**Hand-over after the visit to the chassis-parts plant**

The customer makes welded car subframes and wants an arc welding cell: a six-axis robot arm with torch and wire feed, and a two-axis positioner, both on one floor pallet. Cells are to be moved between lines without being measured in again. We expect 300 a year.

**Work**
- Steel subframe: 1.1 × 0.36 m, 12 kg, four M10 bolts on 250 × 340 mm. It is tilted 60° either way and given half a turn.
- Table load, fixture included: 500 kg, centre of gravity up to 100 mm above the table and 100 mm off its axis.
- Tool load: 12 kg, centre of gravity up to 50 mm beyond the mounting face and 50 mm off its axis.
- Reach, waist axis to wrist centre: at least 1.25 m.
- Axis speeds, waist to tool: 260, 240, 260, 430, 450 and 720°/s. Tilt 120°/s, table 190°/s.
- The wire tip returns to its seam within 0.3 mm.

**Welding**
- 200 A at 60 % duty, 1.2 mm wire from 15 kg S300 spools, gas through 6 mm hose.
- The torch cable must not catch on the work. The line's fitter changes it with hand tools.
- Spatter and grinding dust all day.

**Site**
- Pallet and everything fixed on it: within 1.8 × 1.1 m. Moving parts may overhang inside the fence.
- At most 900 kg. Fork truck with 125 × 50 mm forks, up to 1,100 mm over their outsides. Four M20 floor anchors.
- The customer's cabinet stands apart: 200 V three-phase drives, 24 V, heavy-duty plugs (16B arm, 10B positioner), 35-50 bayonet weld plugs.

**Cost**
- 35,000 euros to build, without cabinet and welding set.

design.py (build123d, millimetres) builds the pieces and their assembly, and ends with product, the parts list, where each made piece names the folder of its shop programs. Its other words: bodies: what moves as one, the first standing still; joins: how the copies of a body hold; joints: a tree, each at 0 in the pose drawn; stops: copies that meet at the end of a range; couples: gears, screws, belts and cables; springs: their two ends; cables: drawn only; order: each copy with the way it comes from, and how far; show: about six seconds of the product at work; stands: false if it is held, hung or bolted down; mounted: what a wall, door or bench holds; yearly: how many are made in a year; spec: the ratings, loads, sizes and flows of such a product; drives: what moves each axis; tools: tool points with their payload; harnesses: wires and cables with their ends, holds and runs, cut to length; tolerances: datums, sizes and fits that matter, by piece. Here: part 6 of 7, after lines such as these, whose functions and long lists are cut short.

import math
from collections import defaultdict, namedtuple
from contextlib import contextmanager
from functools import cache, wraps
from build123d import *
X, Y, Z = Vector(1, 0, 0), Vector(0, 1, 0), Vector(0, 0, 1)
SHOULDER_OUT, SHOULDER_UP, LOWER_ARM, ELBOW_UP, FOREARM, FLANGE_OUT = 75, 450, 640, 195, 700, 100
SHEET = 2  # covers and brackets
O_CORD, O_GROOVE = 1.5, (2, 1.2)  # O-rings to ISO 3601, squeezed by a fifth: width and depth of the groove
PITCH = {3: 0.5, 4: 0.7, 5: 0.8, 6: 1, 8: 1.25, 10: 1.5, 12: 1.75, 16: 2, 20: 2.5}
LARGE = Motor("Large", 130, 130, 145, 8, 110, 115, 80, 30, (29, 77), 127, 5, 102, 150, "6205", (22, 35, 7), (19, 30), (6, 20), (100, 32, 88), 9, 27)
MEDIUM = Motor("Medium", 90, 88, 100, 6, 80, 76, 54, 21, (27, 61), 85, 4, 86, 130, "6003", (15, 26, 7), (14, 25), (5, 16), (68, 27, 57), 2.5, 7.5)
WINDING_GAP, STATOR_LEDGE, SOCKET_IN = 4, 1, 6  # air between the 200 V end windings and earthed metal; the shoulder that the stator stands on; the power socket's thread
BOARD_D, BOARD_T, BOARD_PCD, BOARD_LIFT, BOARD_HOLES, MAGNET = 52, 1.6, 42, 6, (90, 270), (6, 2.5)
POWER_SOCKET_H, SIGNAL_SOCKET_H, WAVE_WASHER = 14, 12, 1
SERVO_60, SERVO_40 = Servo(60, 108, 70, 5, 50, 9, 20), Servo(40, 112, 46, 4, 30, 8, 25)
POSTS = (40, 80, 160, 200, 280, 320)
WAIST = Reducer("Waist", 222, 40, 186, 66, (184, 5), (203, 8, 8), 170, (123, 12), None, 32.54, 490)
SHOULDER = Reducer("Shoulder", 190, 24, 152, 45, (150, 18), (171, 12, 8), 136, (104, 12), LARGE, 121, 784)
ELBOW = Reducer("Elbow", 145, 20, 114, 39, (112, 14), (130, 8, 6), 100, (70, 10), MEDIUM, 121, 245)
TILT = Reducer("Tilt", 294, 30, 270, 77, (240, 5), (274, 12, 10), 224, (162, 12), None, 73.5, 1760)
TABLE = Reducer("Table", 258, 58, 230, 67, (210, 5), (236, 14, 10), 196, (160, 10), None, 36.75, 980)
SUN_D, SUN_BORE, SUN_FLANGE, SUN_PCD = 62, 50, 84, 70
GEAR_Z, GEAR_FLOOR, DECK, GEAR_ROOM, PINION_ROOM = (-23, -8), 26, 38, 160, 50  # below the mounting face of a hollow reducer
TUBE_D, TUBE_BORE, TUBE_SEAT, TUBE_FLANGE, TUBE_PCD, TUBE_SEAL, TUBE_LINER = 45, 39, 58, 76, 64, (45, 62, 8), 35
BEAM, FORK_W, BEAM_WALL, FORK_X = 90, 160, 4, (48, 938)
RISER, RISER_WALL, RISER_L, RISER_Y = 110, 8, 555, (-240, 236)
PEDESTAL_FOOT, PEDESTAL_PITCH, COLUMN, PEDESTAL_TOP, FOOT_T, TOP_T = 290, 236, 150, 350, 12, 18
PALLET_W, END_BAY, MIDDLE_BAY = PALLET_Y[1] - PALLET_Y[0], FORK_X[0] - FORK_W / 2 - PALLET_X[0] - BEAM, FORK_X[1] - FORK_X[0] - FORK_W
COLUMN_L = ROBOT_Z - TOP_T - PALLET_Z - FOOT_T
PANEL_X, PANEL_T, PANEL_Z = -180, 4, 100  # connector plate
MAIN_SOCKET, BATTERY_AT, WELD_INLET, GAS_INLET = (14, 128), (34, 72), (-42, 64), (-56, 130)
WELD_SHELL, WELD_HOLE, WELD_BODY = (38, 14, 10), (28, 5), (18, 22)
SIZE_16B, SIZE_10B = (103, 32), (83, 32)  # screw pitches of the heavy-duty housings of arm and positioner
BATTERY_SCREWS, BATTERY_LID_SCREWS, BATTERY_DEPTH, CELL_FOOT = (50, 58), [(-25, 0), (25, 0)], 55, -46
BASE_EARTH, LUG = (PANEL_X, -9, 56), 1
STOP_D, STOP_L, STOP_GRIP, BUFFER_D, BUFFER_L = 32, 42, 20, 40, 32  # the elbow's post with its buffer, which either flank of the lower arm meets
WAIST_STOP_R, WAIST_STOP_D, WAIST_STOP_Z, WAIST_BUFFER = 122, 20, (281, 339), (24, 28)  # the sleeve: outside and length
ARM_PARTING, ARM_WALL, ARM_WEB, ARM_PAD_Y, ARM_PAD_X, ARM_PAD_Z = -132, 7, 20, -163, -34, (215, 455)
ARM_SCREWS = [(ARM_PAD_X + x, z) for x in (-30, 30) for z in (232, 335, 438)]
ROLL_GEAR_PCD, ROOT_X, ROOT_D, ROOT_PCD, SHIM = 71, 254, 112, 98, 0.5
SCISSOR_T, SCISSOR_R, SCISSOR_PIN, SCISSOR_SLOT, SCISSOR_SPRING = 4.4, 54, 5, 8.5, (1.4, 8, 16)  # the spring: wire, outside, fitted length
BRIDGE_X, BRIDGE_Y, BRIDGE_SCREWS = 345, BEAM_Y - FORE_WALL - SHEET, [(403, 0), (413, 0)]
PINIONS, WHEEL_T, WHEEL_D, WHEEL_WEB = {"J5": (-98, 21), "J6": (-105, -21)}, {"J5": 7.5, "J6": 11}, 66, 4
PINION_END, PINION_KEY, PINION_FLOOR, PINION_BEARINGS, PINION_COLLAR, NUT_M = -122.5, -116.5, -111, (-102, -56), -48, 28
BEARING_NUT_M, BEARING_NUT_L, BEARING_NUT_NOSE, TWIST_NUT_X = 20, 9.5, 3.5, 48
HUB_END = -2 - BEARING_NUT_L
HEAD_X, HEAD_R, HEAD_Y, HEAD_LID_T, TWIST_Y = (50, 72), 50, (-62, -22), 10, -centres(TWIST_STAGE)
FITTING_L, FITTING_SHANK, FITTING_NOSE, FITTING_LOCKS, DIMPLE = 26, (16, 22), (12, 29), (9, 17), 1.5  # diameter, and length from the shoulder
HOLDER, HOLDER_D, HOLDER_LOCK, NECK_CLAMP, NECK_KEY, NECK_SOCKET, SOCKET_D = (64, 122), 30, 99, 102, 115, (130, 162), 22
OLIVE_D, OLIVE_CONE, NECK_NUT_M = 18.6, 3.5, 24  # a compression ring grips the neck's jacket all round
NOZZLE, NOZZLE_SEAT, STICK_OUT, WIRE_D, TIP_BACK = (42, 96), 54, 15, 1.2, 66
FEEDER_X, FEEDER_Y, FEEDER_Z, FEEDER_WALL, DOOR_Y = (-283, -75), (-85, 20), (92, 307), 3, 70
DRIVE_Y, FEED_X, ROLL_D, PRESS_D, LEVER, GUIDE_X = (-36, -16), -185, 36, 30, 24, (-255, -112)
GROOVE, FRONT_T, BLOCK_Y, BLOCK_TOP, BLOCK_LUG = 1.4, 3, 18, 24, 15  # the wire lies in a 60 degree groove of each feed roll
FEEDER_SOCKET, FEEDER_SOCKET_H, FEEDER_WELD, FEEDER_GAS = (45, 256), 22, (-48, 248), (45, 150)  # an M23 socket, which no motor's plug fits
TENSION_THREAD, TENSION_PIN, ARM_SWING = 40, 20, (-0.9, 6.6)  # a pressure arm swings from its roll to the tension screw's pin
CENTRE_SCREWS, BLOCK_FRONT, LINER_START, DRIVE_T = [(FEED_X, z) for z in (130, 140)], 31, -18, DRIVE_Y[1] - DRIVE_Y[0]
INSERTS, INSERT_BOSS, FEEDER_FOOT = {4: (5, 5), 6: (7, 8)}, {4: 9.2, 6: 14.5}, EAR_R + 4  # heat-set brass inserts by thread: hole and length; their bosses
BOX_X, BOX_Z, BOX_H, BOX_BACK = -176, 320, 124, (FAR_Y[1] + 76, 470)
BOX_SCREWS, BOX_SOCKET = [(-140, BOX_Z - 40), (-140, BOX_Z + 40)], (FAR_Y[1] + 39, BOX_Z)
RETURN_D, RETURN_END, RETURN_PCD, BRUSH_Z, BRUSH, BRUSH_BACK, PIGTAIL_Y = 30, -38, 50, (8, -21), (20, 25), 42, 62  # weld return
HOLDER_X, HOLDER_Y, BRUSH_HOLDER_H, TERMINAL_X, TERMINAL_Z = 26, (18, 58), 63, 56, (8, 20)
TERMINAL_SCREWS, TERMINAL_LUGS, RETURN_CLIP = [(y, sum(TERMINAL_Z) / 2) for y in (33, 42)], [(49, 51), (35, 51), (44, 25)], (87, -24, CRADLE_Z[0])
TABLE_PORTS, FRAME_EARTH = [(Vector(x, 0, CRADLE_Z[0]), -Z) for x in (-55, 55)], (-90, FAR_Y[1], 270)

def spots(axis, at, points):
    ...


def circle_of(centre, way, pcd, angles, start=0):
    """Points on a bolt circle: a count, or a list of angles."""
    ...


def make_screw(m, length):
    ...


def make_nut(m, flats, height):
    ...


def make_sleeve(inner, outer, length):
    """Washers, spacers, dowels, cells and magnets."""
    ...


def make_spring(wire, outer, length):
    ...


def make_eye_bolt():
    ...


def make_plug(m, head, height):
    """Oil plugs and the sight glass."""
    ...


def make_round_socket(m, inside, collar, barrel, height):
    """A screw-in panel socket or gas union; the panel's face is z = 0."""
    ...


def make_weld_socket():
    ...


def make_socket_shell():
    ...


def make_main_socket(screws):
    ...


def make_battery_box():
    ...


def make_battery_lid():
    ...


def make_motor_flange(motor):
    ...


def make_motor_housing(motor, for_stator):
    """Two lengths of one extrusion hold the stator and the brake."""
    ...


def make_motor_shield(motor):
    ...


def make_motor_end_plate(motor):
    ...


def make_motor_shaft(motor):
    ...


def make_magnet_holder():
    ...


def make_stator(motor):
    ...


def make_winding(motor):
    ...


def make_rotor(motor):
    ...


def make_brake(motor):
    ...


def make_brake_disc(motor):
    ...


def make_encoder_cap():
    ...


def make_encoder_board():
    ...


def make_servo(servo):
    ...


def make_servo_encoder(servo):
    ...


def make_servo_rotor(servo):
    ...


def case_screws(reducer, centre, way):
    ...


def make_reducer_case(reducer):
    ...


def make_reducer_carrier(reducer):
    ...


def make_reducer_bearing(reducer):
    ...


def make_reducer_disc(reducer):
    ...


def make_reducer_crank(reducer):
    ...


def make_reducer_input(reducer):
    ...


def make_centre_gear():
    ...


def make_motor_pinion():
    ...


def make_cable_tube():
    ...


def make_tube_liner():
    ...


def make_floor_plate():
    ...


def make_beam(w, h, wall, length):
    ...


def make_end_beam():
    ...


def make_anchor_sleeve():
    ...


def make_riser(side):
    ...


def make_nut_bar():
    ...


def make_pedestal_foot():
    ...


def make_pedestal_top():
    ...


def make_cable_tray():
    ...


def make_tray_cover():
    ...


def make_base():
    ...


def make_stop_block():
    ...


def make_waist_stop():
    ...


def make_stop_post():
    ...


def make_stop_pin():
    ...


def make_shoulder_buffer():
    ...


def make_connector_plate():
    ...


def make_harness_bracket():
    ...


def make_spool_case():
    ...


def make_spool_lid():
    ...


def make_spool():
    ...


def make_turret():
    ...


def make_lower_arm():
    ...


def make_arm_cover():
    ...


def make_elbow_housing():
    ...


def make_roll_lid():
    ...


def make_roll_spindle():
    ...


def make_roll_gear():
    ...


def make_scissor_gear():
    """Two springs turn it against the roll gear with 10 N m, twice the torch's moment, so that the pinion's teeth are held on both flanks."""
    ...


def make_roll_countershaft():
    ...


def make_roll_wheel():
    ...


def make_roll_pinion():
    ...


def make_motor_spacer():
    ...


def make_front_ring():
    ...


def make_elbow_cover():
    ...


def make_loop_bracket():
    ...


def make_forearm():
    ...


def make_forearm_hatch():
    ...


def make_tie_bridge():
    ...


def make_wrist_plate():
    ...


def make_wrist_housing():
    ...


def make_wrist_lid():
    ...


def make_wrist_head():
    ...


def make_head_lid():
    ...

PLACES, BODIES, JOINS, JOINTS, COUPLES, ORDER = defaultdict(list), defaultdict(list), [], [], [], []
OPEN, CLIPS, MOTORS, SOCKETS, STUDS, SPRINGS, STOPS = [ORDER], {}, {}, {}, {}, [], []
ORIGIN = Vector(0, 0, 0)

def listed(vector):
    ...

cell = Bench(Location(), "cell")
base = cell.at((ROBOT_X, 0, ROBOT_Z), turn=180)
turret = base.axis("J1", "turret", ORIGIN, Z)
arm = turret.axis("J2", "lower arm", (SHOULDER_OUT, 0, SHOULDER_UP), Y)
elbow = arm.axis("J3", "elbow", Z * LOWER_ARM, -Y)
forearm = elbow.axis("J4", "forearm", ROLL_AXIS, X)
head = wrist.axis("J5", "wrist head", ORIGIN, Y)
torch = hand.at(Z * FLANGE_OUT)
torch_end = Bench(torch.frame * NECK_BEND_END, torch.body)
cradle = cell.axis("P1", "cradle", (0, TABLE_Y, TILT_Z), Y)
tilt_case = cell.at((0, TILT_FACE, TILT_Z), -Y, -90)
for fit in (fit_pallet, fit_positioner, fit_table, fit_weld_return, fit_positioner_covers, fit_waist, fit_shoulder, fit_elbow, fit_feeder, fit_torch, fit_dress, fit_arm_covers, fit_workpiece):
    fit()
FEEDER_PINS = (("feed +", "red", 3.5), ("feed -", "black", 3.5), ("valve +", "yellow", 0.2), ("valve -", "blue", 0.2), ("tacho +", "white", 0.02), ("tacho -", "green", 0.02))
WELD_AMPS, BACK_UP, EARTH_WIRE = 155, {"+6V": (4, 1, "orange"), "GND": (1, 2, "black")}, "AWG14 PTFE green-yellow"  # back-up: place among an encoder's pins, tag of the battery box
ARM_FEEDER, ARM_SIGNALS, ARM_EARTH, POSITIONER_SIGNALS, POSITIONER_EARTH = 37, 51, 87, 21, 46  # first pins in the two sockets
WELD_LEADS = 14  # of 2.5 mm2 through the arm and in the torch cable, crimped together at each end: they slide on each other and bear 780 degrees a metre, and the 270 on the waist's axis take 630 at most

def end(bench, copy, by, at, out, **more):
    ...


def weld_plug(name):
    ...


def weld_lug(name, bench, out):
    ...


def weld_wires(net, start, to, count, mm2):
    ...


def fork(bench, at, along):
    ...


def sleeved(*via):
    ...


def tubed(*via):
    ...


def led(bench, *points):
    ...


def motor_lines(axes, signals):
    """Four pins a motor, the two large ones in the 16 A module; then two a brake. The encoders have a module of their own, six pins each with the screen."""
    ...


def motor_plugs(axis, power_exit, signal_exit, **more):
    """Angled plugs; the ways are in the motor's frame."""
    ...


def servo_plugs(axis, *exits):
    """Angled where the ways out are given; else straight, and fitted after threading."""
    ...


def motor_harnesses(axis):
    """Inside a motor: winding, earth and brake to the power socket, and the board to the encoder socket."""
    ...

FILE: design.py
def arm_harness():
    wires, cables = motor_lines(("J1", "J2", "J3", "J4", "J5", "J6"), ARM_SIGNALS)
    panel, front = PANEL_X - PANEL_T, FEEDER_X[1] + FRONT_T
    return {
        "name": "Arm", "after": CLIPS["tray"]["by"],
        "ends": {"main": end(base, "Main socket-1", f"heavy-duty {ARM_EARTH + 1}", (panel + 8, *MAIN_SOCKET), X, row=Y, amps=16, fitted_in_place=True, after="Main socket-1"),
                 "battery": end(base, "Battery box-1", "solder", (panel + BATTERY_DEPTH, *BATTERY_AT), X, row=Y, pitch=10, after="Battery box-1"), "earth": end(base, STUDS["base"], "ring M5", BASE_EARTH, Z, row=X, after=STUDS["base"]),
                 "weld in": weld_lug("base", base, Z) | {"after": STUDS["base socket"]}, "gas in": end(base, "Gas union-1", "fitting", (panel + 12, *GAS_INLET), X, after="Gas union-1"),
                 **motor_plugs("J1", Y, Y, after="@J1 motor"), **motor_plugs("J2", (Y - Z).normalized(), Y), **motor_plugs("J3", -Y, -Y), **servo_plugs("J4", Z, X), **servo_plugs("J5"), **servo_plugs("J6"),
                 "arm earth": end(arm, STUDS["arm"], "ring M6", spots(Y, ARM_PAD_Y - SHEET, ARM_SCREWS)[4], -Z, row=-Y),
                 "feeder": end(elbow, MOTORS["wire feed"]["socket"], "M23 12", (front + FEEDER_SOCKET_H, *FEEDER_SOCKET), X, keyed="signal coding"),
                 "weld splice": {"by": "splice", "body": elbow.body, **fork(elbow, (34, 58, 172), Vector(-0.1, -0.5, 0.85).normalized())}, "weld out": weld_plug("feeder"), "gas out": end(elbow, "Gas valve-1", "fitting", (FEEDER_X[1] + 16, *FEEDER_GAS), X)},
        "holds": {**{name: CLIPS[name] for name in ("base", "turret", "shoulder", "arm low", "arm high", "loop", "elbow", "tray")},
                  "over waist": fork(turret, (-52, 0, 356), Vector(-1, 0, 0.4).normalized()), "behind elbow": fork(elbow, (50, 85, 110), -X),
                  "forearm": {"tie": "Tie bridge-1", **fork(forearm, (BRIDGE_X, BRIDGE_Y - 4.5, 0), X)}},
        "runs": [["main", 105, *led(base, (-98, -15, 140)), "base"], tubed("main", 80, "battery"), ["main", 140, "earth"], tubed("weld in", 160, *led(base, (-124, -40, 146)), "base"), ["gas in", 115, *led(base, (-104, -54, 130)), "base"],
                 sleeved("main", 380, *led(base, (-80, 70, 140), (-20, 85, 70)), "J1 power"), ["main", 400, *led(base, (-85, 60, 110), (-90, 80, 30)), "J1 encoder"],  # slack, to be plugged with the plate held off
                 sleeved("base", 548, *led(base, (-40, -20, 14), (0, 0, 52), (0, 0, 322)), "over waist"),
                 sleeved("over waist", 230, *led(turret, (70, 0, 356)), "J2 power"), ["over waist", 245, "J2 encoder"], sleeved("over waist", 41, "turret"),
                 sleeved("turret", 250, *led(turret, (-160, -75, 350)), "shoulder"), sleeved("shoulder", 480, *led(arm, (20, -195, -40)), "arm low"), sleeved("arm low", 215, "arm high"), ["arm low", 104, "arm earth"],
                 sleeved("arm high", 515, *led(elbow, (0, -190, 60)), "loop"), sleeved("loop", 240, *led(elbow, (180, 0, 103), (170, 70, 104)), "elbow"), sleeved("elbow", 76, "behind elbow"),
                 sleeved("behind elbow", 195, "J3 power"), ["behind elbow", 180, "J3 encoder"], sleeved("behind elbow", 76, "tray"), sleeved("tray", 70, "J4 power"), ["tray", 102, "J4 encoder"],
                 sleeved("behind elbow", 175, "feeder"), tubed("behind elbow", 75, "weld splice"), ["weld splice", 195, *led(elbow, (55, 5, 250)), "weld out"], ["behind elbow", 130, "gas out"],
                 sleeved("behind elbow", 397, *led(elbow, (15, 45, 140), (70, 0, 174)), *led(forearm, (260, 0, -21)), "forearm"),
                 *[run for axis in ("J5", "J6") for run in (tubed("forearm", 88, f"{axis} power"), ["forearm", 98, f"{axis} encoder"])]],
        "wires": wires + [[net, f"main.{ARM_FEEDER + k}", f"feeder.{k + 1}", f"AWG22 PTFE {colour}", amps] for k, (net, colour, amps) in enumerate(FEEDER_PINS)]
        + [[net, f"main.{ARM_SIGNALS + 6 * n + pin}", f"battery.{tag}", f"AWG28 {colour}", 0.01] for n in range(6) for net, (pin, tag, colour) in BACK_UP.items()]
        + [["PE", f"main.{ARM_EARTH + k}", f"{lug}.1", EARTH_WIRE] for k, lug in enumerate(("earth", "arm earth"))] + WELD_LEADS * [["weld +", "weld in.1", "weld splice.1", "2.5 mm2 PTFE black", WELD_AMPS / WELD_LEADS]]
        + weld_wires("weld +", "weld splice", "weld out", 1, 35),
        "cables": cables + [{"kind": "PU hose 6x4", "d": 6, "from": "gas in", "to": "gas out"}]}


def feeder_harnesses():
    feed, front, block = MOTORS["wire feed"], FEEDER_X[1] + FRONT_T, elbow.at((GUIDE_X[1], 0, ELBOW_UP))
    to = ("motor.1", "motor.2", "valve.1", "valve.2", "motor.3", "motor.4")
    return [
        {"name": "Feeder control", "after": "Pin boot-1",
         "ends": {"socket": end(elbow, feed["socket"], "solder", (front - 20, *FEEDER_SOCKET), -X, row=Y, pitch=2), "motor": end(feed["case"], feed["by"][0], "lead", (35, -100, -22), X, row=Y, pitch=2),
                  "valve": end(elbow, "Gas valve-1", "lead", (FEEDER_X[1] - 12, FEEDER_GAS[0], FEEDER_GAS[1] + 38), Z, row=Y, pitch=3)},
         "runs": [tubed("socket", 168, *led(elbow, (-125, 10, 286), (-120, -43, 286)), "motor"), tubed("socket", 95, "valve")],
         "wires": [[net, f"socket.{k + 1}", to[k], f"AWG22 PTFE {colour}", amps] for k, (net, colour, amps) in enumerate(FEEDER_PINS)]},
        {"name": "Feeder current", "after": "Pin boot-1",
         "ends": {"socket": weld_lug("feeder", elbow, (Y + Z).normalized()) | {"after": STUDS["feeder socket"]}, "block": end(block, STUDS["feeder"], "ring M6", (0, BLOCK_Y, BLOCK_LUG), Z, row=Y, amps=400, mm2=50)},
         "runs": [["socket", 100, "block"]], "wires": weld_wires("weld +", "socket", "block", 1, 35)},
        {"name": "Feeder gas", "after": "Pin boot-1",
         "ends": {"valve": end(elbow, "Gas valve-1", "fitting", (FEEDER_X[1] - 12, FEEDER_GAS[0], FEEDER_GAS[1] - 11), -Z), "block": end(block, "Power block-1", "fitting", Z * BLOCK_TOP, Z)},
         "runs": [["valve", 310, *led(elbow, (-150, 30, 115), (-175, 25, 190), (-140, 15, 250)), "block"]], "cables": [{"kind": "PU hose 6x4", "d": 6, "from": "valve", "to": "block"}]},
        {"name": "Torch cable", "after": "@torch body",
         "ends": {"pin": end(block, "Cable fitting-1", "lead", X * (BLOCK_FRONT + FITTING_L + 2), X, row=Y, pitch=8), "holder": end(torch, "Cable fitting-2", "lead", Z * (HOLDER[0] - FITTING_L - 2), -Z, row=X, pitch=8, after="Cable fitting-2")},
         "runs": [{"via": ["pin", 892, *led(forearm, (300, 0, 0), (620, 5, 25)), *led(head, (45, 0, 0)), "holder"], "cover": "conduit 18"}],
         "wires": [["weld +", f"pin.{k % 2 + 1}", f"holder.{k % 2 + 1}", "2.5 mm2 PTFE black", WELD_AMPS / WELD_LEADS] for k in range(WELD_LEADS)],
         "cables": [{"kind": kind, "d": 6, "from": "pin", "to": "holder"} for kind in ("PU hose 6x4 for the gas", "PA hose 6x4.5 with the wire's steel liner in it")]}]


def return_lug(k, out):
    return end(cradle, STUDS["return"][k], "ring M6", (*TERMINAL_LUGS[k], TERMINAL_Z[0]), out, row=-Z, amps=200, mm2=35)


def positioner_harnesses():
    wires, cables = motor_lines(("P1", "P2"), POSITIONER_SIGNALS)
    return [
        {"name": "Positioner", "after": "Positioner socket-1",
         "ends": {"main": end(cell, "Positioner socket-1", f"heavy-duty {POSITIONER_EARTH}", (BOX_X + 8, *BOX_SOCKET), X, row=Z, amps=16, fitted_in_place=True),
                  "earth": end(cell, STUDS["frame"], "ring M5", FRAME_EARTH, Z, row=Y), **motor_plugs("P1", Y, -Z), **motor_plugs("P2", -Y, -Z)},
         "holds": {name: CLIPS[name] for name in ("tilt", "cradle")},
         "runs": [["main", 90, "earth"], sleeved("main", 135, "P1 power"), ["main", 237, *led(cell, (-85, 430, 396)), "P1 encoder"], sleeved("main", 430, *led(cell, (-85, 380, 480)), "tilt"), sleeved("tilt", 380, *led(tilt_case, (0, 0, -45), (0, 0, 150)), "cradle"), sleeved("cradle", 115, "P2 power"), ["cradle", 210, "P2 encoder"]],
         "wires": wires + [["PE", f"main.{POSITIONER_EARTH}", "earth.1", EARTH_WIRE]], "cables": cables},
        *[{"name": f"Brush pigtail {k + 1}", "after": STUDS["return"][k],
           "ends": {"brush": end(cradle, f"Return brush-{k + 1}", "lead", (0, PIGTAIL_Y, z), Y), "lug": return_lug(k, Y)},
           "runs": [["brush", (94, 86)[k], *led(cradle, (22, 92, (z + 4) / 2)), "lug"]], "wires": [["weld -", "brush.1", "lug.1", "16 mm2 silicone black", WELD_AMPS / 2]]} for k, z in enumerate(BRUSH_Z)],
        {"name": "Weld return", "after": CLIPS["return"]["by"],
         "ends": {"lug": return_lug(2, (X - Y).normalized()), "socket": weld_lug("return", cell, Z) | {"after": STUDS["return socket"]}},
         "holds": {name: CLIPS[name] for name in ("return", "upright")},
         "runs": [["lug", 53, "return"], ["return", 385, *led(cradle, (70, -130, 0), (0, -220, 0)), *led(cell, (0, -295, 540)), "upright"], ["upright", 193, "socket"]], "wires": weld_wires("weld -", "lug", "socket", 1, 35)}]


HARNESSES = [harness for axis in ("J1", "J2", "J3", "P1", "P2") for harness in motor_harnesses(axis)] + [arm_harness()] + feeder_harnesses() + positioner_harnesses()


# ======== Materials, finishes and bought parts
MILD, SHEET_STEEL, C45, GEAR_STEEL, IRON, BRASS = "mild steel S235", "steel DC01", "steel C45", "alloy steel 42CrMo4", "ductile iron", "brass C360"
CASE_STEEL, LAMINATE = "case-hardening steel 16MnCr5", "phenolic laminate"
ALU, EXTRUDED, CAST_ALU = "aluminium 6061-T6", "aluminium 6063-T6", "aluminium A356"
YELLOW, DARK, BLACK, GREY, RED_PAINT, RED = "#e8c81c paint", "#2a282e paint", "black paint", "#6b6d70 paint", "#c42a3a paint", "#c42a3a plastic"
BRIGHT, BLACKENED, ZINC = "steel", "blackened steel", "zinc steel"
REDUCER_PARTS = ("case", "carrier", "input", "bearing", "disc", "crank")
REDUCER_GRAMS = {WAIST: (5500, 5600, 380, 250, 1500, 100), SHOULDER: (3100, 3500, 80, 200, 870, 90), ELBOW: (1700, 1550, 70, 140, 310, 40),
                 TILT: (12000, 13000, 380, 330, 3000, 220), TABLE: (10000, 8000, 380, 290, 2150, 150)}
OTHER_BEARINGS = {"7000": ("angular contact ball bearing 7000, 10 x 26 x 8, 30 degrees, ground for pairing", 19), "6014": ("deep groove ball bearing 6014-2RS, 70 x 110 x 20", 600), "6816": ("thin section ball bearing 6816, 80 x 100 x 10", 150), "RA6008": ("crossed roller bearing RA6008, 60 x 76 x 8", 90)}


def made(material, finish, threads=None):
    return {"material": material, "finish": finish, **({"threads": threads} if threads else {})}


def bought(name, material=None, finish=None, grams=None, threads=None, **more):
    return {"bought": name, **{key: value for key, value in dict(material=material, finish=finish, grams=grams, threads=threads).items() if value}, **more}


def threads(points, way, m, depth, male, pitch=None):
    return [{"male": male, "d": m, "pitch": pitch or PITCH[m], "from": listed(Vector(p)), "to": listed(Vector(p) - way * depth)} for p in points]


def tapped(points, way, m, depth):
    return threads(points, way, m, depth, False)


def stud(m, length, pitch=None):
    return threads([ORIGIN], Z, m, length, True, pitch)


def reducer_part(reducer, part):
    (pcd, m), holes = reducer.out, []
    if part == "case" and not reducer.feed:
        holes = tapped(case_screws(reducer, ORIGIN, Z), -Z, reducer.case[2], 26)
    if part == "carrier" and reducer not in (WAIST, TILT):
        holes = tapped(circle_of(Z * reducer.length, Z, pcd, POSTS), Z, m, 2 * m - 1)
    if part == "carrier" and not reducer.feed:
        holes += tapped(circle_of(Z * TUBE_SEAT, Z, TUBE_PCD, 3, 60), Z, 4, 11)
    if part == "input" and not reducer.feed:
        holes = tapped(circle_of(Z * (GEAR_Z[1] - 6), Z, SUN_PCD, 4), -Z, 5, 8.5)
    name = f"{'' if reducer.feed else 'hollow '}cycloidal reducer {reducer.d} mm, {reducer.ratio} to 1, {reducer.torque} N m, with main bearings and seal"
    return bought(name, "steel", DARK if part == "case" else BRIGHT, REDUCER_GRAMS[reducer][REDUCER_PARTS.index(part)], holes)


def standard_part(name):
    """Screws, dowels, keys, seals, clips and bearings go by the sizes in their names."""
    kind, _, size = name.removesuffix(" inner ring").removesuffix(" outer ring").rpartition(" ")
    sizes = [int(n) for n in size.lstrip("MRA").split("x")]
    if kind == "Bearing":
        return bought(OTHER_BEARINGS[size][0], "steel", BRIGHT, round(OTHER_BEARINGS[size][1] * (0.35 if "inner" in name else 0.65))) if size in OTHER_BEARINGS else bought(f"BEARING {size}")
    if kind == "Shaft seal":
        return bought("rotary shaft seal {} x {} x {}, type A, nbr".format(*sizes), "rubber", "black rubber", round((sizes[1] ** 2 - sizes[0] ** 2) * sizes[2] / 800))
    if kind == "Key":
        return bought("parallel key DIN 6885 A {0} x {0} x {1}".format(*sizes), "steel", BRIGHT, round(sizes[0] ** 2 * sizes[1] / 135, 1))
    if kind == "Cable clip":
        return bought(f"cushioned harness clamp {size} mm, for M6", "steel", BLACKENED, sizes[0])
    return bought({"Screw": "ISO4762 ", "Set screw": "ISO4026 ", "Dowel": "ISO2338 "}[kind] + size, finish=BLACKENED)


PIECES = {
    # Pallet and pedestal
    "Floor plate": made(MILD, GREY),
    "End beam": made(MILD, GREY),
    "Anchor sleeve": made(MILD, GREY),
    "Fork tube": made(MILD, GREY),
    "Short side beam": made(MILD, GREY),
    "Long side beam": made(MILD, GREY),
    "Nut bar": made(MILD, GREY),
    "Near riser": made(MILD, GREY),
    "Far riser": made(MILD, GREY),
    "Pedestal foot": made(MILD, GREY),
    "Pedestal column": made(MILD, GREY),
    "Pedestal top": made(MILD, GREY),
    "Cable tray": bought("perforated cable tray 300 x 100, galvanised", "steel", ZINC, 3300),
    "Tray cover": bought("cover for a 300 cable tray, galvanised", "steel", ZINC, 2200),
    # Servo motors
    "Large motor flange": made(ALU, BLACK),
    "Large stator housing": made(EXTRUDED, BLACK),
    "Large brake housing": made(EXTRUDED, BLACK),
    "Large motor shield": made(ALU, BLACK),
    "Large motor end plate": made(ALU, RED_PAINT),
    "Large motor shaft": made(C45, BRIGHT),
    "Large tie bolt": bought("motor tie bolt M5 x 150, socket head, 10.9", "steel", BLACKENED, 25, stud(5, 150)),
    "Large stator": bought("frameless servo motor 115 x 48, bore 30, 200 V 14 A, 9 N m, 5300 rpm", "steel", BRIGHT, 1350),
    "Large winding": bought("frameless servo motor 115 x 48, bore 30, 200 V 14 A, 9 N m, 5300 rpm", "copper", "copper", 650),
    "Large rotor": bought("frameless servo motor 115 x 48, bore 30, 200 V 14 A, 9 N m, 5300 rpm", "steel", "nickel", 1550),
    "Large brake": bought("spring-applied brake 24 V, 12 N m", "steel", BLACKENED, 1150),
    "Large brake disc": bought("spring-applied brake 24 V, 12 N m", "steel", BRIGHT, 90),
    "Medium motor flange": made(ALU, BLACK),
    "Medium stator housing": made(EXTRUDED, BLACK),
    "Medium brake housing": made(EXTRUDED, BLACK),
    "Medium motor shield": made(ALU, BLACK),
    "Medium motor end plate": made(ALU, RED_PAINT),
    "Medium motor shaft": made(C45, BRIGHT),
    "Medium tie bolt": bought("motor tie bolt M4 x 130, socket head, 10.9", "steel", BLACKENED, 14, stud(4, 130)),
    "Medium stator": bought("frameless servo motor 76 x 34, bore 21, 200 V 4.5 A, 2.5 N m, 5300 rpm", "steel", BRIGHT, 430),
    "Medium winding": bought("frameless servo motor 76 x 34, bore 21, 200 V 4.5 A, 2.5 N m, 5300 rpm", "copper", "copper", 220),
    "Medium rotor": bought("frameless servo motor 76 x 34, bore 21, 200 V 4.5 A, 2.5 N m, 5300 rpm", "steel", "nickel", 490),
    "Medium brake": bought("spring-applied brake 24 V, 4 N m", "steel", BLACKENED, 430),

    "Medium brake disc": bought("spring-applied brake 24 V, 4 N m", "steel", BRIGHT, 50),
    "Encoder board": made("FR4", "green plastic"),
    "Encoder cap": made("PA6-GF30", RED),
    "Encoder magnet": bought("MAGNET 6x2.5"),
    "Magnet holder": made(BRASS, "brass"),
    "Board spacer": bought("spacer sleeve 3.2 x 6 x 6", "brass", "nickel", 1),
    "Power socket": bought("M17 panel socket, 6 pins, 630 V 14 A", "zinc", "black plastic", 22, stud(16, SOCKET_IN, 1)),
    "Encoder socket": bought("M12 panel socket, 5 pins", "zinc", "black plastic", 10, stud(12, 5, 1)),
    "Socket nut": bought("slotted panel nut M12 x 1", "brass", "nickel", 1, threads([Z * 2], Z, 12, 2, False, 1)),
    "Wave washer": bought("wave washer for a 35 bearing, 3 free, 120 N at 1", "spring steel", BRIGHT, 1),
    "Motor pinion": made(GEAR_STEEL, BRIGHT),
    "Servo 60 case": bought("AC servo motor 60 mm, 200 V 400 W, 1.3 N m, 6000 rpm, IP67, with brake, keyed shaft, shaft seal, absolute encoder and sealed sockets", "aluminium", BLACK, 1150),
    "Servo 60 encoder": bought("AC servo motor 60 mm, 200 V 400 W, 1.3 N m, 6000 rpm, IP67, with brake, keyed shaft, shaft seal, absolute encoder and sealed sockets", "plastic", RED, 90),
    "Servo 60 rotor": bought("AC servo motor 60 mm, 200 V 400 W, 1.3 N m, 6000 rpm, IP67, with brake, keyed shaft, shaft seal, absolute encoder and sealed sockets", "steel", BRIGHT, 360),
    "Servo 40 case": bought("AC servo motor 40 mm, 200 V 150 W, 0.5 N m, 6000 rpm, IP67, with brake, keyed shaft, shaft seal, absolute encoder and sealed sockets", "aluminium", BLACK, 520),
    "Servo 40 encoder": bought("AC servo motor 40 mm, 200 V 150 W, 0.5 N m, 6000 rpm, IP67, with brake, keyed shaft, shaft seal, absolute encoder and sealed sockets", "plastic", RED, 40),
    "Servo 40 rotor": bought("AC servo motor 40 mm, 200 V 150 W, 0.5 N m, 6000 rpm, IP67, with brake, keyed shaft, shaft seal, absolute encoder and sealed sockets", "steel", BRIGHT, 130),
    # Reducers and their centre gears
    "Centre gear": made(GEAR_STEEL, BRIGHT),
    "Cable tube": made(C45, BRIGHT),
    "Tube liner": made("acetal (POM)", "white plastic"),
    # Base, turret and lower arm
    "Base": made(IRON, DARK),
    "Turret": made(IRON, YELLOW),
    "Lower arm": made(CAST_ALU, YELLOW),
    "Connector plate": made(MILD, DARK),
    "Harness bracket": made(MILD, ZINC),
    "Waist stop": made(GEAR_STEEL, BLACKENED),
    "Waist buffer": bought("polyurethane buffer sleeve 20 x 24 x 28, 90 Shore A", "rubber", "black rubber", 5),
    "Stop block": made(GEAR_STEEL, BLACKENED),
    "Shoulder stop": made(GEAR_STEEL, BLACKENED),
    "Shoulder buffer": bought("polyurethane stop buffer 40 x 30, 90 Shore A, bonded to a steel foot with an M8 stud", "rubber", "black rubber", 70, stud(8, 16)),
    "Elbow stop": made(C45, BLACKENED),
    "Stop buffer": bought("polyurethane buffer sleeve 32 x 40 x 32, 90 Shore A", "rubber", "black rubber", 18),
    "Arm cover": made(SHEET_STEEL, YELLOW),
    "Main socket": bought("heavy-duty panel socket 16B, four slots: 8 x 16 A 400 V, 42 x 10 A 250 V (two slots), 36 x 4 A signal, two earth terminals", "aluminium", "grey paint", 320),
    "Positioner socket": bought("heavy-duty panel socket 10B, three slots: 8 x 16 A 400 V, 12 x 10 A 250 V, 25 x 4 A signal, earth terminal", "aluminium", "grey paint", 260),
    "Weld socket": bought("welding panel socket 35-50, insulated, 400 A", "brass", "black plastic", 85, threads([-Z * WELD_BODY[1]], -Z, WELD_BODY[0], 14, True, 1) + tapped([-Z * WELD_BODY[1]], -Z, 8, 13)),
    "Socket shell": bought("rear insulating shell for a 35-50 welding connection", "plastic", "black plastic", 9),
    "Panel nut": bought("panel nut M18 x 1", "brass", "brass", 8, threads([Z * 4], Z, WELD_BODY[0], 4, False, 1)),
    "Gas union": bought("bulkhead hose union 6 mm", "brass", "brass", 14, stud(10, 12, 1)),
    "Battery box": bought("panel battery box for 4 AA cells, 6 V, with contact springs, resettable fuse and brass inserts", "plastic", "black plastic", 45, tapped(spots(Z, 5, BATTERY_LID_SCREWS), Z, 3, 5)),
    "Battery lid": bought("lid for the 4 AA panel battery box, with two nickel contact bridges", "plastic", "black plastic", 11),
    "Cell": bought("CELL AA"),
    "Lifting eye": bought("eye bolt DIN 580 M10", "steel", ZINC, 110, stud(10, 17)),
    "Spool case": bought("wire spool holder with case and drag brake, for S300", "plastic", "black plastic", 1100),
    "Spool lid": bought("dust lid for an S300 spool holder", "plastic", "black plastic", 450),
    "Wire spool": bought("spool S300 of welding wire 1.2, 15 kg", "steel", "copper", 15700),
    # Elbow and forearm
    "Elbow housing": made(CAST_ALU, YELLOW),
    "Roll lid": made(ALU, BLACK),
    "Front ring": made(ALU, BLACK),
    "Roll spindle": made(C45, BRIGHT),
    "Roll gear": made(CASE_STEEL, BRIGHT),
    "Scissor gear": made(GEAR_STEEL, BRIGHT),
    "Scissor spring": made("spring steel", BRIGHT),
    "Scissor pin": bought("slotted spring pin ISO 8752 5 x 12", "spring steel", BLACKENED, 1.1),
    "Roll countershaft": made(CASE_STEEL, BRIGHT),
    "Roll wheel": made(GEAR_STEEL, BRIGHT),
    "Roll pinion": made(GEAR_STEEL, BRIGHT),
    "Motor spacer": made(ALU, BLACK),
    "Spindle shim": bought("shim ring 80 x 87, 0.3 to 0.7", "steel", BRIGHT, 3),
    "Sight glass": bought("oil sight glass M12 x 1", "brass", "brass", 12, stud(12, 8, 1)),
    "Elbow cover": made("PC-ABS V0", "black plastic"),
    "Loop bracket": made(MILD, BLACK),
    "Forearm": made(CAST_ALU, YELLOW),
    "Forearm hatch": made(SHEET_STEEL, YELLOW),
    "Tie bridge": made(SHEET_STEEL, ZINC),
    # Wrist
    "Wrist plate": made(ALU, DARK),
    "Wrist housing": made(CAST_ALU, DARK, threads(spots(X, PINION_FLOOR, PINIONS.values()), -X, NUT_M, 7.4, False, 1)),
    "Wrist lid": made(ALU, DARK),
    "Wrist head": made(CAST_ALU, DARK, threads([(TWIST_NUT_X, TWIST_Y, 0)], X, BEARING_NUT_M, 9, False, 1)),
    "Head lid": made(ALU, DARK),
    "Head cover": made(SHEET_STEEL, DARK),
    "Seal ring": made(C45, BLACKENED),
    "Bend hub": made(C45, BLACKENED, threads([Z * HUB_END], -Z, BEARING_NUT_M, 7.5, False, 1)),
    "Tool flange": made(C45, BLACKENED),
    "Cross shaft": made(C45, BRIGHT),
    "J5 wrist pinion": made(GEAR_STEEL, BRIGHT),
    "J6 wrist pinion": made(GEAR_STEEL, BRIGHT),
    "J5 wrist gear": made(GEAR_STEEL, BRIGHT),
    "J6 wrist gear": made(GEAR_STEEL, BRIGHT),
    "Twist shaft": made(GEAR_STEEL, BRIGHT),
    "Twist gear": made(GEAR_STEEL, BRIGHT),
    "Pinion spacer": made(C45, BRIGHT),
    "Twist spacer": made(C45, BRIGHT),
    "Pinion sleeve": made(C45, BRIGHT),
    "Bearing keeper": made(C45, BRIGHT, threads([Z * PINION_FLOOR], -Z, NUT_M, 6, True, 1)),
    "Bearing nut": made(C45, BRIGHT, threads([-Z * BEARING_NUT_L], -Z, BEARING_NUT_M, BEARING_NUT_L - BEARING_NUT_NOSE, True, 1)),
    "J5 wheel shim": made(SHEET_STEEL, BRIGHT),
    "J6 wheel shim": bought("shim ring DIN 988 10 x 16, 0.3 to 0.7", "steel", BRIGHT, 0.5),
    "Pinion shim": bought("shim ring DIN 988 19 x 26, 0.3 to 0.7", "steel", BRIGHT, 0.9),
    "Mitre shim": bought("precision shim ring 8 x 11, 0.3 to 0.7 in steps of 0.02", "steel", BRIGHT, 0.2),
    "Lock nut": bought("slotted lock nut DIN 981 KM0, M10 x 0.75", "steel", BRIGHT, 4, threads([Z * 4], Z, 10, 4, False, 0.75)),
    "Gear ring": bought("spacer sleeve 10 x 14 x 8, faces ground", "steel", BRIGHT, 5),
    "Pinion washer": bought("hardened washer 4.3 x 12 x 2, 45 HRC", "steel", BLACKENED, 1.5),
    "J5 hypoid pinion": bought("hypoid reducer set 66 mm, 60 to 1, hardened and lapped", "steel", BRIGHT, 68, tapped([Z * PINION_END], -Z, 4, 10)),
    "J5 hypoid wheel": bought("hypoid reducer set 66 mm, 60 to 1, hardened and lapped", "steel", BRIGHT, 140),
    "J6 hypoid pinion": bought("hypoid reducer set 66 mm, 11 to 1, hardened and lapped", "steel", BRIGHT, 68, tapped([Z * PINION_END], -Z, 4, 10)),
    "J6 hypoid wheel": bought("hypoid reducer set 66 mm, 11 to 1, hardened and lapped", "steel", BRIGHT, 205),
    "Mitre gear": bought("mitre gear, module 1.5, 20 teeth, case hardened and ground, bore 8 with keyway, paired for 0.03 of backlash", "steel", BRIGHT, 38),
    "Oil plug": bought("screw plug M10 x 1 with seal", "steel", BLACKENED, 7, stud(10, 8, 1)),
    # Torch
    "Torch mount": made(ALU, DARK),
    "Mount ring": made(ALU, "aluminium"),
    "Torch insulator": made(LAMINATE, "black plastic"),
    "Neck holder": made(BRASS, "brass"),
    "Neck socket": made(BRASS, "nickel", threads([Z * NECK_SOCKET[1]], Z, NECK_NUT_M, 7, True, 1.5)),
    "Neck olive": bought("compression ring for 16 mm tube", "brass", "brass", 2),
    "Neck nut": bought("compression nut M24 x 1.5 for 16 mm tube", "brass", "nickel", 22, threads([ORIGIN], Z, NECK_NUT_M, 6.5, False, 1.5)),
    "Neck liner": bought("spiral wire neck liner 1.6 x 4 for 1.2 wire, with a push-in nipple", "brass", "brass", 18, flexible=True),
    "Torch neck": made("copper", "copper"),
    "Neck sleeve": bought("braided glass-fibre insulating sleeve 12 x 1, 550 C, 1 kV", "fabric", "white plastic", 6, flexible=True),
    "Neck jacket": made("stainless steel 304", "stainless steel"),
    "Neck collar": made(BRASS, "brass"),
    "Mica tube": bought("mica insulating tube 15 x 19 x 20, 700 C", "ceramic", "grey plastic", 4),
    "Gas diffuser": made(BRASS, "brass", tapped([Z * 72], Z, 6, 7) + threads([Z * NOZZLE_SEAT], Z, 14, 10, True, 1)),
    "Nozzle insulator": bought("MIG nozzle insulator M14 x 1 / M18 x 1, glass-mica ceramic, 600 C", "ceramic", "white plastic", 3, threads([Z * NOZZLE_SEAT], Z, 14, 9, False, 1) + threads([Z * NOZZLE_SEAT], Z, 18, 9, True, 1)),
    "Gas nozzle": made("copper", "copper", threads([Z * 46], -Z, 18, 16, False, 1)),
    "Contact tip": bought("contact tip M6 x 28 for 1.2 wire", "copper", "copper", 9, threads([Z * 72], Z, 6, 6, True)),
    # Wire feeder
    "Feeder tray": made(MILD, BLACK),
    "Feeder insulator": made("acetal (POM)", "black plastic"),
    "Feeder case": made("PA6-GF30", RED),
    "Feeder door": made("PA6-GF30", RED),
    "Handle lug": made(ALU, "aluminium"),
    "Handle bar": made("stainless steel 304", "stainless steel"),
    "Feeder front": made(MILD, BLACK),
    "Drive plate": made(LAMINATE, "brown plastic"),
    "Feed hub": made(C45, BRIGHT),
    "Feed pinion": made(LAMINATE, "brown plastic"),
    "Feed roll": made(GEAR_STEEL, BRIGHT),
    "Pressure arm": made(ALU, "aluminium"),
    "Spring bar": made(ALU, "aluminium"),
    "Pressure spring": made("spring steel", BRIGHT),
    "Guide block": made(BRASS, "brass"),
    "Centre guide": made("acetal (POM)", "white plastic"),
    "Power block": made(BRASS, "brass"),
    "Cable fitting": bought("plug-in power pin 16 mm, crimped on the robot torch cable, 250 A", "brass", "brass", 150),
    "Cable liner": bought("steel spiral liner 1.6 x 4 of the torch cable", "steel", BRIGHT, 6),
    "Tension screw": bought("knurled thumb screw M8 x 40 with a 5 x 20 pin", "steel", ZINC, 36, threads([ORIGIN], -Z, 8, TENSION_THREAD, True)),
    "Inlet guide": bought("wire inlet guide tube 12 x 110", "plastic", "black plastic", 14),
    "Pin boot": bought("insulating silicone sleeve 30 x 24", "rubber", "black rubber", 8),
    "Feeder socket": bought("M23 signal panel socket, 12 pins, keyed, 7 A", "zinc", "black plastic", 55, stud(20, 8, 1)),
    "Feed motor": bought("worm gear motor 24 V 65 W, 240 rpm, with encoder", "steel", BLACK, 1100, tapped(circle_of(ORIGIN, Z, 44, (90, 270)), Z, 5, 12)),
    "Feed motor shaft": bought("worm gear motor 24 V 65 W, 240 rpm, with encoder", "steel", BRIGHT, 90),
    "Roll stud": bought("shoulder screw ISO 7379 10 x 20, M8", "steel", BLACKENED, 26, stud(8, 13)),
    "Roll bush": bought("plain bearing bush ISO 3547 10 x 12 x 15, bronze with a PTFE lining", "bronze", "bronze", 4),
    "Arm pivot": bought("shoulder screw ISO 7379 6 x 12, M5", "steel", BLACKENED, 7, stud(5, 9.5)),
    "Pressure roller": bought("wire feeder pressure roller 30 x 9, on a ball bearing and an M8 stud", "steel", BRIGHT, 39),
    "Roller stud": bought("wire feeder pressure roller 30 x 9, on a ball bearing and an M8 stud", "steel", BRIGHT, 13, stud(8, 11)),
    "Door standoff": bought("insulating hexagon standoff M4 x 80, male and female", "plastic", "black plastic", 6, stud(4, 8) + tapped([Z * 80], Z, 4, 12)),
    "Gas valve": bought("solenoid gas valve 24 V 4 W", "brass", "black plastic", 110, threads([Z * 6], Z, 10, 6, True, 1)),
    # Positioner
    "Positioner frame": made(IRON, YELLOW),
    "Tilt case": made(IRON, YELLOW),
    "Cradle": made(IRON, YELLOW),
    "Trunnion": made(C45, BLACKENED),
    "Near cover flange": made(SHEET_STEEL, YELLOW),
    "Near cover": made(SHEET_STEEL, YELLOW),
    "Near cover roof": made(SHEET_STEEL, YELLOW),
    "Far cover": made(SHEET_STEEL, YELLOW),
    "Far cover end": made(SHEET_STEEL, YELLOW),
    "Hood band": made(SHEET_STEEL, YELLOW),
    "Hood back": made(SHEET_STEEL, YELLOW),
    "Hood front": made(SHEET_STEEL, YELLOW),
    "Socket bracket": made(MILD, YELLOW),
    "Box wall": made(SHEET_STEEL, YELLOW),
    "Box floor": made(SHEET_STEEL, YELLOW),
    "Box roof": made(SHEET_STEEL, YELLOW),
    "Table insulator": made(LAMINATE, "black plastic"),
    "Table dowel": made(LAMINATE, "brown plastic"),
    "Insulating bush": made(LAMINATE, "brown plastic"),
    "Faceplate": made(MILD, BLACKENED),
    "Fixture post": made(MILD, BLACKENED),
    "Fixture disc": made(MILD, BLACKENED),
    "Return shaft": made("copper", "copper"),
    "Brush holder": made(LAMINATE, "brown plastic"),
    "Brush spring": made("spring steel", BRIGHT),
    "Return terminal": made(BRASS, "brass"),
    "Return brush": bought("copper-graphite brush 20 x 25 with a 16 mm2 pigtail", "copper", "copper", 80),
    "Workpiece": bought("pressed steel car subframe", "steel", "#85888a paint", 12000, prop=True),
    # Bearings, seals, keys and fasteners
    **{f"Insert M{m}": bought(f"INSERT M{m}x{length}") for m, (_, length) in INSERTS.items()},
    "Nut M6": bought("ISO4032 M6"),
    "Nut M20": bought("ISO4032 M20"),
    "Washer M10": bought("ISO7089 M10", finish=BLACKENED),
    "Thick washer M10": bought("hardened washer DIN 6340 10.5 x 28 x 4", "steel", BLACKENED, 16),
    "Large washer M4": bought("large washer ISO 7093 4.3 x 12 x 1", "steel", BLACKENED, 0.8),
    "Washer M20": bought("ISO7089 M20", finish=BLACKENED),
    "Washer M16": bought("ISO7089 M16", finish=BLACKENED),
    "Diamond pin": bought("relieved locating pin, head 10 g6 x 12, shank 8 p6 x 14, hardened and ground", "steel", BRIGHT, 11),
    "Nut M5": bought("ISO4032 M5"),
    "Washer M12": bought("ISO7089 M12", finish=BLACKENED),
    "Taper plug": bought("taper plug DIN 906 M10 x 1", "steel", BLACKENED, 4, stud(10, 8, 1)),
    **{f"O-ring {d}": bought(f"ORING {d}x{O_CORD}") for d in (9.5, 12)},
    **{f"{reducer.name} reducer {part}": reducer_part(reducer, part) for reducer in REDUCER_GRAMS for part in REDUCER_PARTS},
}
PIECES = {name: entry if "bought" in entry else {"folder": name.lower().replace(" ", "_"), **entry} for name, entry in PIECES.items()}
PIECES |= {name: standard_part(name) for name in PLACES if name not in PIECES}

# Rated and peak torque in N m, and degrees a second. Rated: no more than the reducer bears, or motor and gearing give at 75 % (J2 9 x 121: 817; J3 2.5 x 121: 227).
# Peak: the amplifier's limit, set to what the reducer, or the weakest bolt circle, key or bearing behind it, bears.
RATINGS = {"J1": (490, 1225, 260), "J2": (780, 1600, 240), "J3": (225, 560, 260), "J4": (70, 100, 430), "J5": (24, 60, 450), "J6": (15, 20, 720), "P1": (1760, 3500, 120), "P2": (690, 1200, 190)}
CYCLE = [(-0.4, -5.1, -8, -0.1, -7.9, 0, 0, 0, 360, 0.6),  # tack the bracket
         (0, -6, 6, 0, 0, 0, 0, 0, 360, 0.4),  # lift off
         (-6, -34, -8, -20, -25, 40, -57, -12, 360, 1),  # level the table
         (6.7, -5.3, 1.3, 2.4, -22.7, 0.9, -57, -12, 360, 0.5),
         (6.6, -5.6, -4.8, 2.2, -28.4, 1, -57, -12, 360, 0.2),
         (12.7, -6.9, -6.8, 5.2, -29.5, 2.1, -57, -12, 990, 0.7),  # the first long seam
         (18.9, -7.1, -7.1, 8.2, -30.4, 3.2, -57, -12, 1620, 0.7),
         (18.3, -5.2, 9, 9, -16.3, 2.1, -57, -12, 1620, 0.3),
         (6.3, -8.6, -4.1, 2.6, -24.6, 0.1, -57, 168, 1620, 1.5),  # turn the table
         (6.1, -8.8, -10, 2.5, -30.4, 0.2, -57, 168, 1620, 0.2),
         (12.5, -10.1, -11.9, 5.6, -31.4, 1.3, -57, 168, 2250, 0.7),  # the second
         (19, -10.3, -12.3, 8.7, -32.3, 2.4, -57, 168, 2880, 0.7),
         (18.3, -9, 3.1, 9.4, -18.4, 1.5, -57, 168, 2880, 0.3),
         (9, -34, -8, 0, -25, -40, -57, 168, 2880, 0.6)]


def bare_wire(bench, start, way, length):
    return {"d": WIRE_D, "finish": "copper", "through": [[bench.body, bench.point(start + way * along), bench.way(way)] for along in (0, length)]}


if __name__ == "__main__":
    assembly = Compound(children=[
        *[place * make_floor_plate() for place in PLACES["Floor plate"]],  # Floor plate
        *[place * make_end_beam() for place in PLACES["End beam"]],  # End beam
        *[place * make_anchor_sleeve() for place in PLACES["Anchor sleeve"]],  # Anchor sleeve
        *[place * make_beam(FORK_W, BEAM, BEAM_WALL, PALLET_W) for place in PLACES["Fork tube"]],  # Fork tube
        *[place * make_beam(BEAM, BEAM, BEAM_WALL, END_BAY) for place in PLACES["Short side beam"]],  # Short side beam
        *[place * make_beam(BEAM, BEAM, BEAM_WALL, MIDDLE_BAY) for place in PLACES["Long side beam"]],  # Long side beam
        *[place * make_nut_bar() for place in PLACES["Nut bar"]],  # Nut bar
        *[place * make_riser(0) for place in PLACES["Near riser"]],  # Near riser
        *[place * make_riser(1) for place in PLACES["Far riser"]],  # Far riser
        *[place * make_pedestal_foot() for place in PLACES["Pedestal foot"]],  # Pedestal foot
        *[place * make_beam(COLUMN, COLUMN, RISER_WALL, COLUMN_L) for place in PLACES["Pedestal column"]],  # Pedestal column
        *[place * make_pedestal_top() for place in PLACES["Pedestal top"]],  # Pedestal top
        *[place * make_cable_tray() for place in PLACES["Cable tray"]],  # Cable tray
        *[place * make_tray_cover() for place in PLACES["Tray cover"]],  # Tray cover
        *[place * make_motor_flange(LARGE) for place in PLACES["Large motor flange"]],  # Large motor flange
        *[place * make_motor_housing(LARGE, True) for place in PLACES["Large stator housing"]],  # Large stator housing
        *[place * make_motor_housing(LARGE, False) for place in PLACES["Large brake housing"]],  # Large brake housing
        *[place * make_motor_shield(LARGE) for place in PLACES["Large motor shield"]],  # Large motor shield
        *[place * make_motor_end_plate(LARGE) for place in PLACES["Large motor end plate"]],  # Large motor end plate
        *[place * make_motor_shaft(LARGE) for place in PLACES["Large motor shaft"]],  # Large motor shaft
        *[place * make_screw(LARGE.tie_m, LARGE.plate) for place in PLACES["Large tie bolt"]],  # Large tie bolt
        *[place * make_stator(LARGE) for place in PLACES["Large stator"]],  # Large stator
        *[place * make_winding(LARGE) for place in PLACES["Large winding"]],  # Large winding
        *[place * make_rotor(LARGE) for place in PLACES["Large rotor"]],  # Large rotor
        *[place * make_brake(LARGE) for place in PLACES["Large brake"]],  # Large brake
        *[place * make_brake_disc(LARGE) for place in PLACES["Large brake disc"]],  # Large brake disc
        *[place * make_motor_flange(MEDIUM) for place in PLACES["Medium motor flange"]],  # Medium motor flange
        *[place * make_motor_housing(MEDIUM, True) for place in PLACES["Medium stator housing"]],  # Medium stator housing
        *[place * make_motor_housing(MEDIUM, False) for place in PLACES["Medium brake housing"]],  # Medium brake housing
        *[place * make_motor_shield(MEDIUM) for place in PLACES["Medium motor shield"]],  # Medium motor shield
        *[place * make_motor_end_plate(MEDIUM) for place in PLACES["Medium motor end plate"]],  # Medium motor end plate
        *[place * make_motor_shaft(MEDIUM) for place in PLACES["Medium motor shaft"]],  # Medium motor shaft
        *[place * make_screw(MEDIUM.tie_m, MEDIUM.plate) for place in PLACES["Medium tie bolt"]],  # Medium tie bolt
        *[place * make_stator(MEDIUM) for place in PLACES["Medium stator"]],  # Medium stator
        *[place * make_winding(MEDIUM) for place in PLACES["Medium winding"]],  # Medium winding
        *[place * make_rotor(MEDIUM) for place in PLACES["Medium rotor"]],  # Medium rotor
        *[place * make_brake(MEDIUM) for place in PLACES["Medium brake"]],  # Medium brake
        *[place * make_brake_disc(MEDIUM) for place in PLACES["Medium brake disc"]],  # Medium brake disc
        *[place * make_encoder_board() for place in PLACES["Encoder board"]],  # Encoder board
        *[place * make_encoder_cap() for place in PLACES["Encoder cap"]],  # Encoder cap
        *[place * make_sleeve(0, *MAGNET) for place in PLACES["Encoder magnet"]],  # Encoder magnet
        *[place * make_magnet_holder() for place in PLACES["Magnet holder"]],  # Magnet holder
        *[place * make_sleeve(3.2, 6, BOARD_LIFT) for place in PLACES["Board spacer"]],  # Board spacer
        *[place * make_round_socket(16, SOCKET_IN, 21, 17, POWER_SOCKET_H) for place in PLACES["Power socket"]],  # Power socket
        *[place * make_round_socket(12, 5, 15, 12, SIGNAL_SOCKET_H) for place in PLACES["Encoder socket"]],  # Encoder socket
        *[place * make_sleeve(12, 15, 2) for place in PLACES["Socket nut"]],  # Socket nut
        *[place * make_sleeve(28.5, 34.6, WAVE_WASHER) for place in PLACES["Wave washer"]],  # Wave washer
        *[place * make_motor_pinion() for place in PLACES["Motor pinion"]],  # Motor pinion
        *[place * make_servo(SERVO_60) for place in PLACES["Servo 60 case"]],  # Servo 60 case
        *[place * make_servo_encoder(SERVO_60) for place in PLACES["Servo 60 encoder"]],  # Servo 60 encoder
        *[place * make_servo_rotor(SERVO_60) for place in PLACES["Servo 60 rotor"]],  # Servo 60 rotor
        *[place * make_servo(SERVO_40) for place in PLACES["Servo 40 case"]],  # Servo 40 case
        *[place * make_servo_encoder(SERVO_40) for place in PLACES["Servo 40 encoder"]],  # Servo 40 encoder
        *[place * make_servo_rotor(SERVO_40) for place in PLACES["Servo 40 rotor"]],  # Servo 40 rotor
        *[place * make_reducer_case(WAIST) for place in PLACES["Waist reducer case"]],  # Waist reducer case
        *[place * make_reducer_carrier(WAIST) for place in PLACES["Waist reducer carrier"]],  # Waist reducer carrier
        *[place * make_reducer_input(WAIST) for place in PLACES["Waist reducer input"]],  # Waist reducer input
        *[place * make_reducer_bearing(WAIST) for place in PLACES["Waist reducer bearing"]],  # Waist reducer bearing
        *[place * make_reducer_disc(WAIST) for place in PLACES["Waist reducer disc"]],  # Waist reducer disc
        *[place * make_reducer_crank(WAIST) for place in PLACES["Waist reducer crank"]],  # Waist reducer crank
        *[place * make_reducer_case(SHOULDER) for place in PLACES["Shoulder reducer case"]],  # Shoulder reducer case
        *[place * make_reducer_carrier(SHOULDER) for place in PLACES["Shoulder reducer carrier"]],  # Shoulder reducer carrier
        *[place * make_reducer_input(SHOULDER) for place in PLACES["Shoulder reducer input"]],  # Shoulder reducer input
        *[place * make_reducer_bearing(SHOULDER) for place in PLACES["Shoulder reducer bearing"]],  # Shoulder reducer bearing
        *[place * make_reducer_disc(SHOULDER) for place in PLACES["Shoulder reducer disc"]],  # Shoulder reducer disc
        *[place * make_reducer_crank(SHOULDER) for place in PLACES["Shoulder reducer crank"]],  # Shoulder reducer crank
        *[place * make_reducer_case(ELBOW) for place in PLACES["Elbow reducer case"]],  # Elbow reducer case
        *[place * make_reducer_carrier(ELBOW) for place in PLACES["Elbow reducer carrier"]],  # Elbow reducer carrier
        *[place * make_reducer_input(ELBOW) for place in PLACES["Elbow reducer input"]],  # Elbow reducer input
        *[place * make_reducer_bearing(ELBOW) for place in PLACES["Elbow reducer bearing"]],  # Elbow reducer bearing
        *[place * make_reducer_disc(ELBOW) for place in PLACES["Elbow reducer disc"]],  # Elbow reducer disc
        *[place * make_reducer_crank(ELBOW) for place in PLACES["Elbow reducer crank"]],  # Elbow reducer crank
        *[place * make_reducer_case(TILT) for place in PLACES["Tilt reducer case"]],  # Tilt reducer case
        *[place * make_reducer_carrier(TILT) for place in PLACES["Tilt reducer carrier"]],  # Tilt reducer carrier
        *[place * make_reducer_input(TILT) for place in PLACES["Tilt reducer input"]],  # Tilt reducer input
        *[place * make_reducer_bearing(TILT) for place in PLACES["Tilt reducer bearing"]],  # Tilt reducer bearing
        *[place * make_reducer_disc(TILT) for place in PLACES["Tilt reducer disc"]],  # Tilt reducer disc
        *[place * make_reducer_crank(TILT) for place in PLACES["Tilt reducer crank"]],  # Tilt reducer crank
        *[place * make_reducer_case(TABLE) for place in PLACES["Table reducer case"]],  # Table reducer case
        *[place * make_reducer_carrier(TABLE) for place in PLACES["Table reducer carrier"]],  # Table reducer carrier
        *[place * make_reducer_input(TABLE) for place in PLACES["Table reducer input"]],  # Table reducer input
        *[place * make_reducer_bearing(TABLE) for place in PLACES["Table reducer bearing"]],  # Table reducer bearing
        *[place * make_reducer_disc(TABLE) for place in PLACES["Table reducer disc"]],  # Table reducer disc
        *[place * make_reducer_crank(TABLE) for place in PLACES["Table reducer crank"]],  # Table reducer crank
        *[place * make_centre_gear() for place in PLACES["Centre gear"]],  # Centre gear
        *[place * make_cable_tube() for place in PLACES["Cable tube"]],  # Cable tube
        *[place * make_tube_liner() for place in PLACES["Tube liner"]],  # Tube liner
        *[place * make_base() for place in PLACES["Base"]],  # Base
        *[place * make_turret() for place in PLACES["Turret"]],  # Turret
        *[place * make_lower_arm() for place in PLACES["Lower arm"]],  # Lower arm
        *[place * make_waist_stop() for place in PLACES["Waist stop"]],  # Waist stop
        *[place * make_sleeve(WAIST_STOP_D - 0.4, *WAIST_BUFFER) for place in PLACES["Waist buffer"]],  # Waist buffer
        *[place * make_stop_block() for place in PLACES["Stop block"]],  # Stop block
        *[place * make_stop_pin() for place in PLACES["Shoulder stop"]],  # Shoulder stop
        *[place * make_shoulder_buffer() for place in PLACES["Shoulder buffer"]],  # Shoulder buffer
        *[place * make_stop_post() for place in PLACES["Elbow stop"]],  # Elbow stop
        *[place * make_sleeve(STOP_D - 0.4, BUFFER_D, BUFFER_L) for place in PLACES["Stop buffer"]],  # Stop buffer
        *[place * make_connector_plate() for place in PLACES["Connector plate"]],  # Connector plate
        *[place * make_harness_bracket() for place in PLACES["Harness bracket"]],  # Harness bracket
        *[place * make_battery_lid() for place in PLACES["Battery lid"]],  # Battery lid
        *[place * make_arm_cover() for place in PLACES["Arm cover"]],  # Arm cover
        *[place * make_main_socket(SIZE_16B) for place in PLACES["Main socket"]],  # Main socket
        *[place * make_main_socket(SIZE_10B) for place in PLACES["Positioner socket"]],  # Positioner socket
        *[place * make_weld_socket() for place in PLACES["Weld socket"]],  # Weld socket
        *[place * make_socket_shell() for place in PLACES["Socket shell"]],  # Socket shell
        *[place * make_nut(WELD_BODY[0], 24, 4) for place in PLACES["Panel nut"]],  # Panel nut
        *[place * make_round_socket(10, 12, 14, 10, 16) for place in PLACES["Gas union"]],  # Gas union
        *[place * make_battery_box() for place in PLACES["Battery box"]],  # Battery box
        *[place * make_sleeve(0, 14.3, 50.3) for place in PLACES["Cell"]],  # Cell
        *[place * make_eye_bolt() for place in PLACES["Lifting eye"]],  # Lifting eye
        *[place * make_spool_case() for place in PLACES["Spool case"]],  # Spool case
        *[place * make_spool_lid() for place in PLACES["Spool lid"]],  # Spool lid
        *[place * make_spool() for place in PLACES["Wire spool"]],  # Wire spool
        *[place * make_elbow_housing() for place in PLACES["Elbow housing"]],  # Elbow housing
        *[place * make_roll_lid() for place in PLACES["Roll lid"]],  # Roll lid
        *[place * make_front_ring() for place in PLACES["Front ring"]],  # Front ring
        *[place * make_roll_spindle() for place in PLACES["Roll spindle"]],  # Roll spindle
        *[place * make_roll_gear() for place in PLACES["Roll gear"]],  # Roll gear
        *[place * make_scissor_gear() for place in PLACES["Scissor gear"]],  # Scissor gear
        *[place * make_spring(*SCISSOR_SPRING) for place in PLACES["Scissor spring"]],  # Scissor spring
        *[place * make_sleeve(3, SCISSOR_PIN + 0.06, 12) for place in PLACES["Scissor pin"]],  # Scissor pin
        *[place * make_roll_countershaft() for place in PLACES["Roll countershaft"]],  # Roll countershaft
        *[place * make_roll_wheel() for place in PLACES["Roll wheel"]],  # Roll wheel
        *[place * make_roll_pinion() for place in PLACES["Roll pinion"]],  # Roll pinion
        *[place * make_motor_spacer() for place in PLACES["Motor spacer"]],  # Motor spacer
        *[place * make_sleeve(80.1, 87, SHIM) for place in PLACES["Spindle shim"]],  # Spindle shim
        *[place * make_plug(12, 17, 5) for place in PLACES["Sight glass"]],  # Sight glass
        *[place * make_elbow_cover() for place in PLACES["Elbow cover"]],  # Elbow cover
        *[place * make_loop_bracket() for place in PLACES["Loop bracket"]],  # Loop bracket
        *[place * make_forearm() for place in PLACES["Forearm"]],  # Forearm
        *[place * make_forearm_hatch() for place in PLACES["Forearm hatch"]],  # Forearm hatch
        *[place * make_tie_bridge() for place in PLACES["Tie bridge"]],  # Tie bridge
        *[place * make_wrist_plate() for place in PLACES["Wrist plate"]],  # Wrist plate
        *[place * make_wrist_housing() for place in PLACES["Wrist housing"]],  # Wrist housing
        *[place * make_wrist_lid() for place in PLACES["Wrist lid"]],  # Wrist lid
        *[place * make_wrist_head() for place in PLACES["Wrist head"]],  # Wrist head
        *[place * make_head_lid() for place in PLACES["Head lid"]],  # Head lid
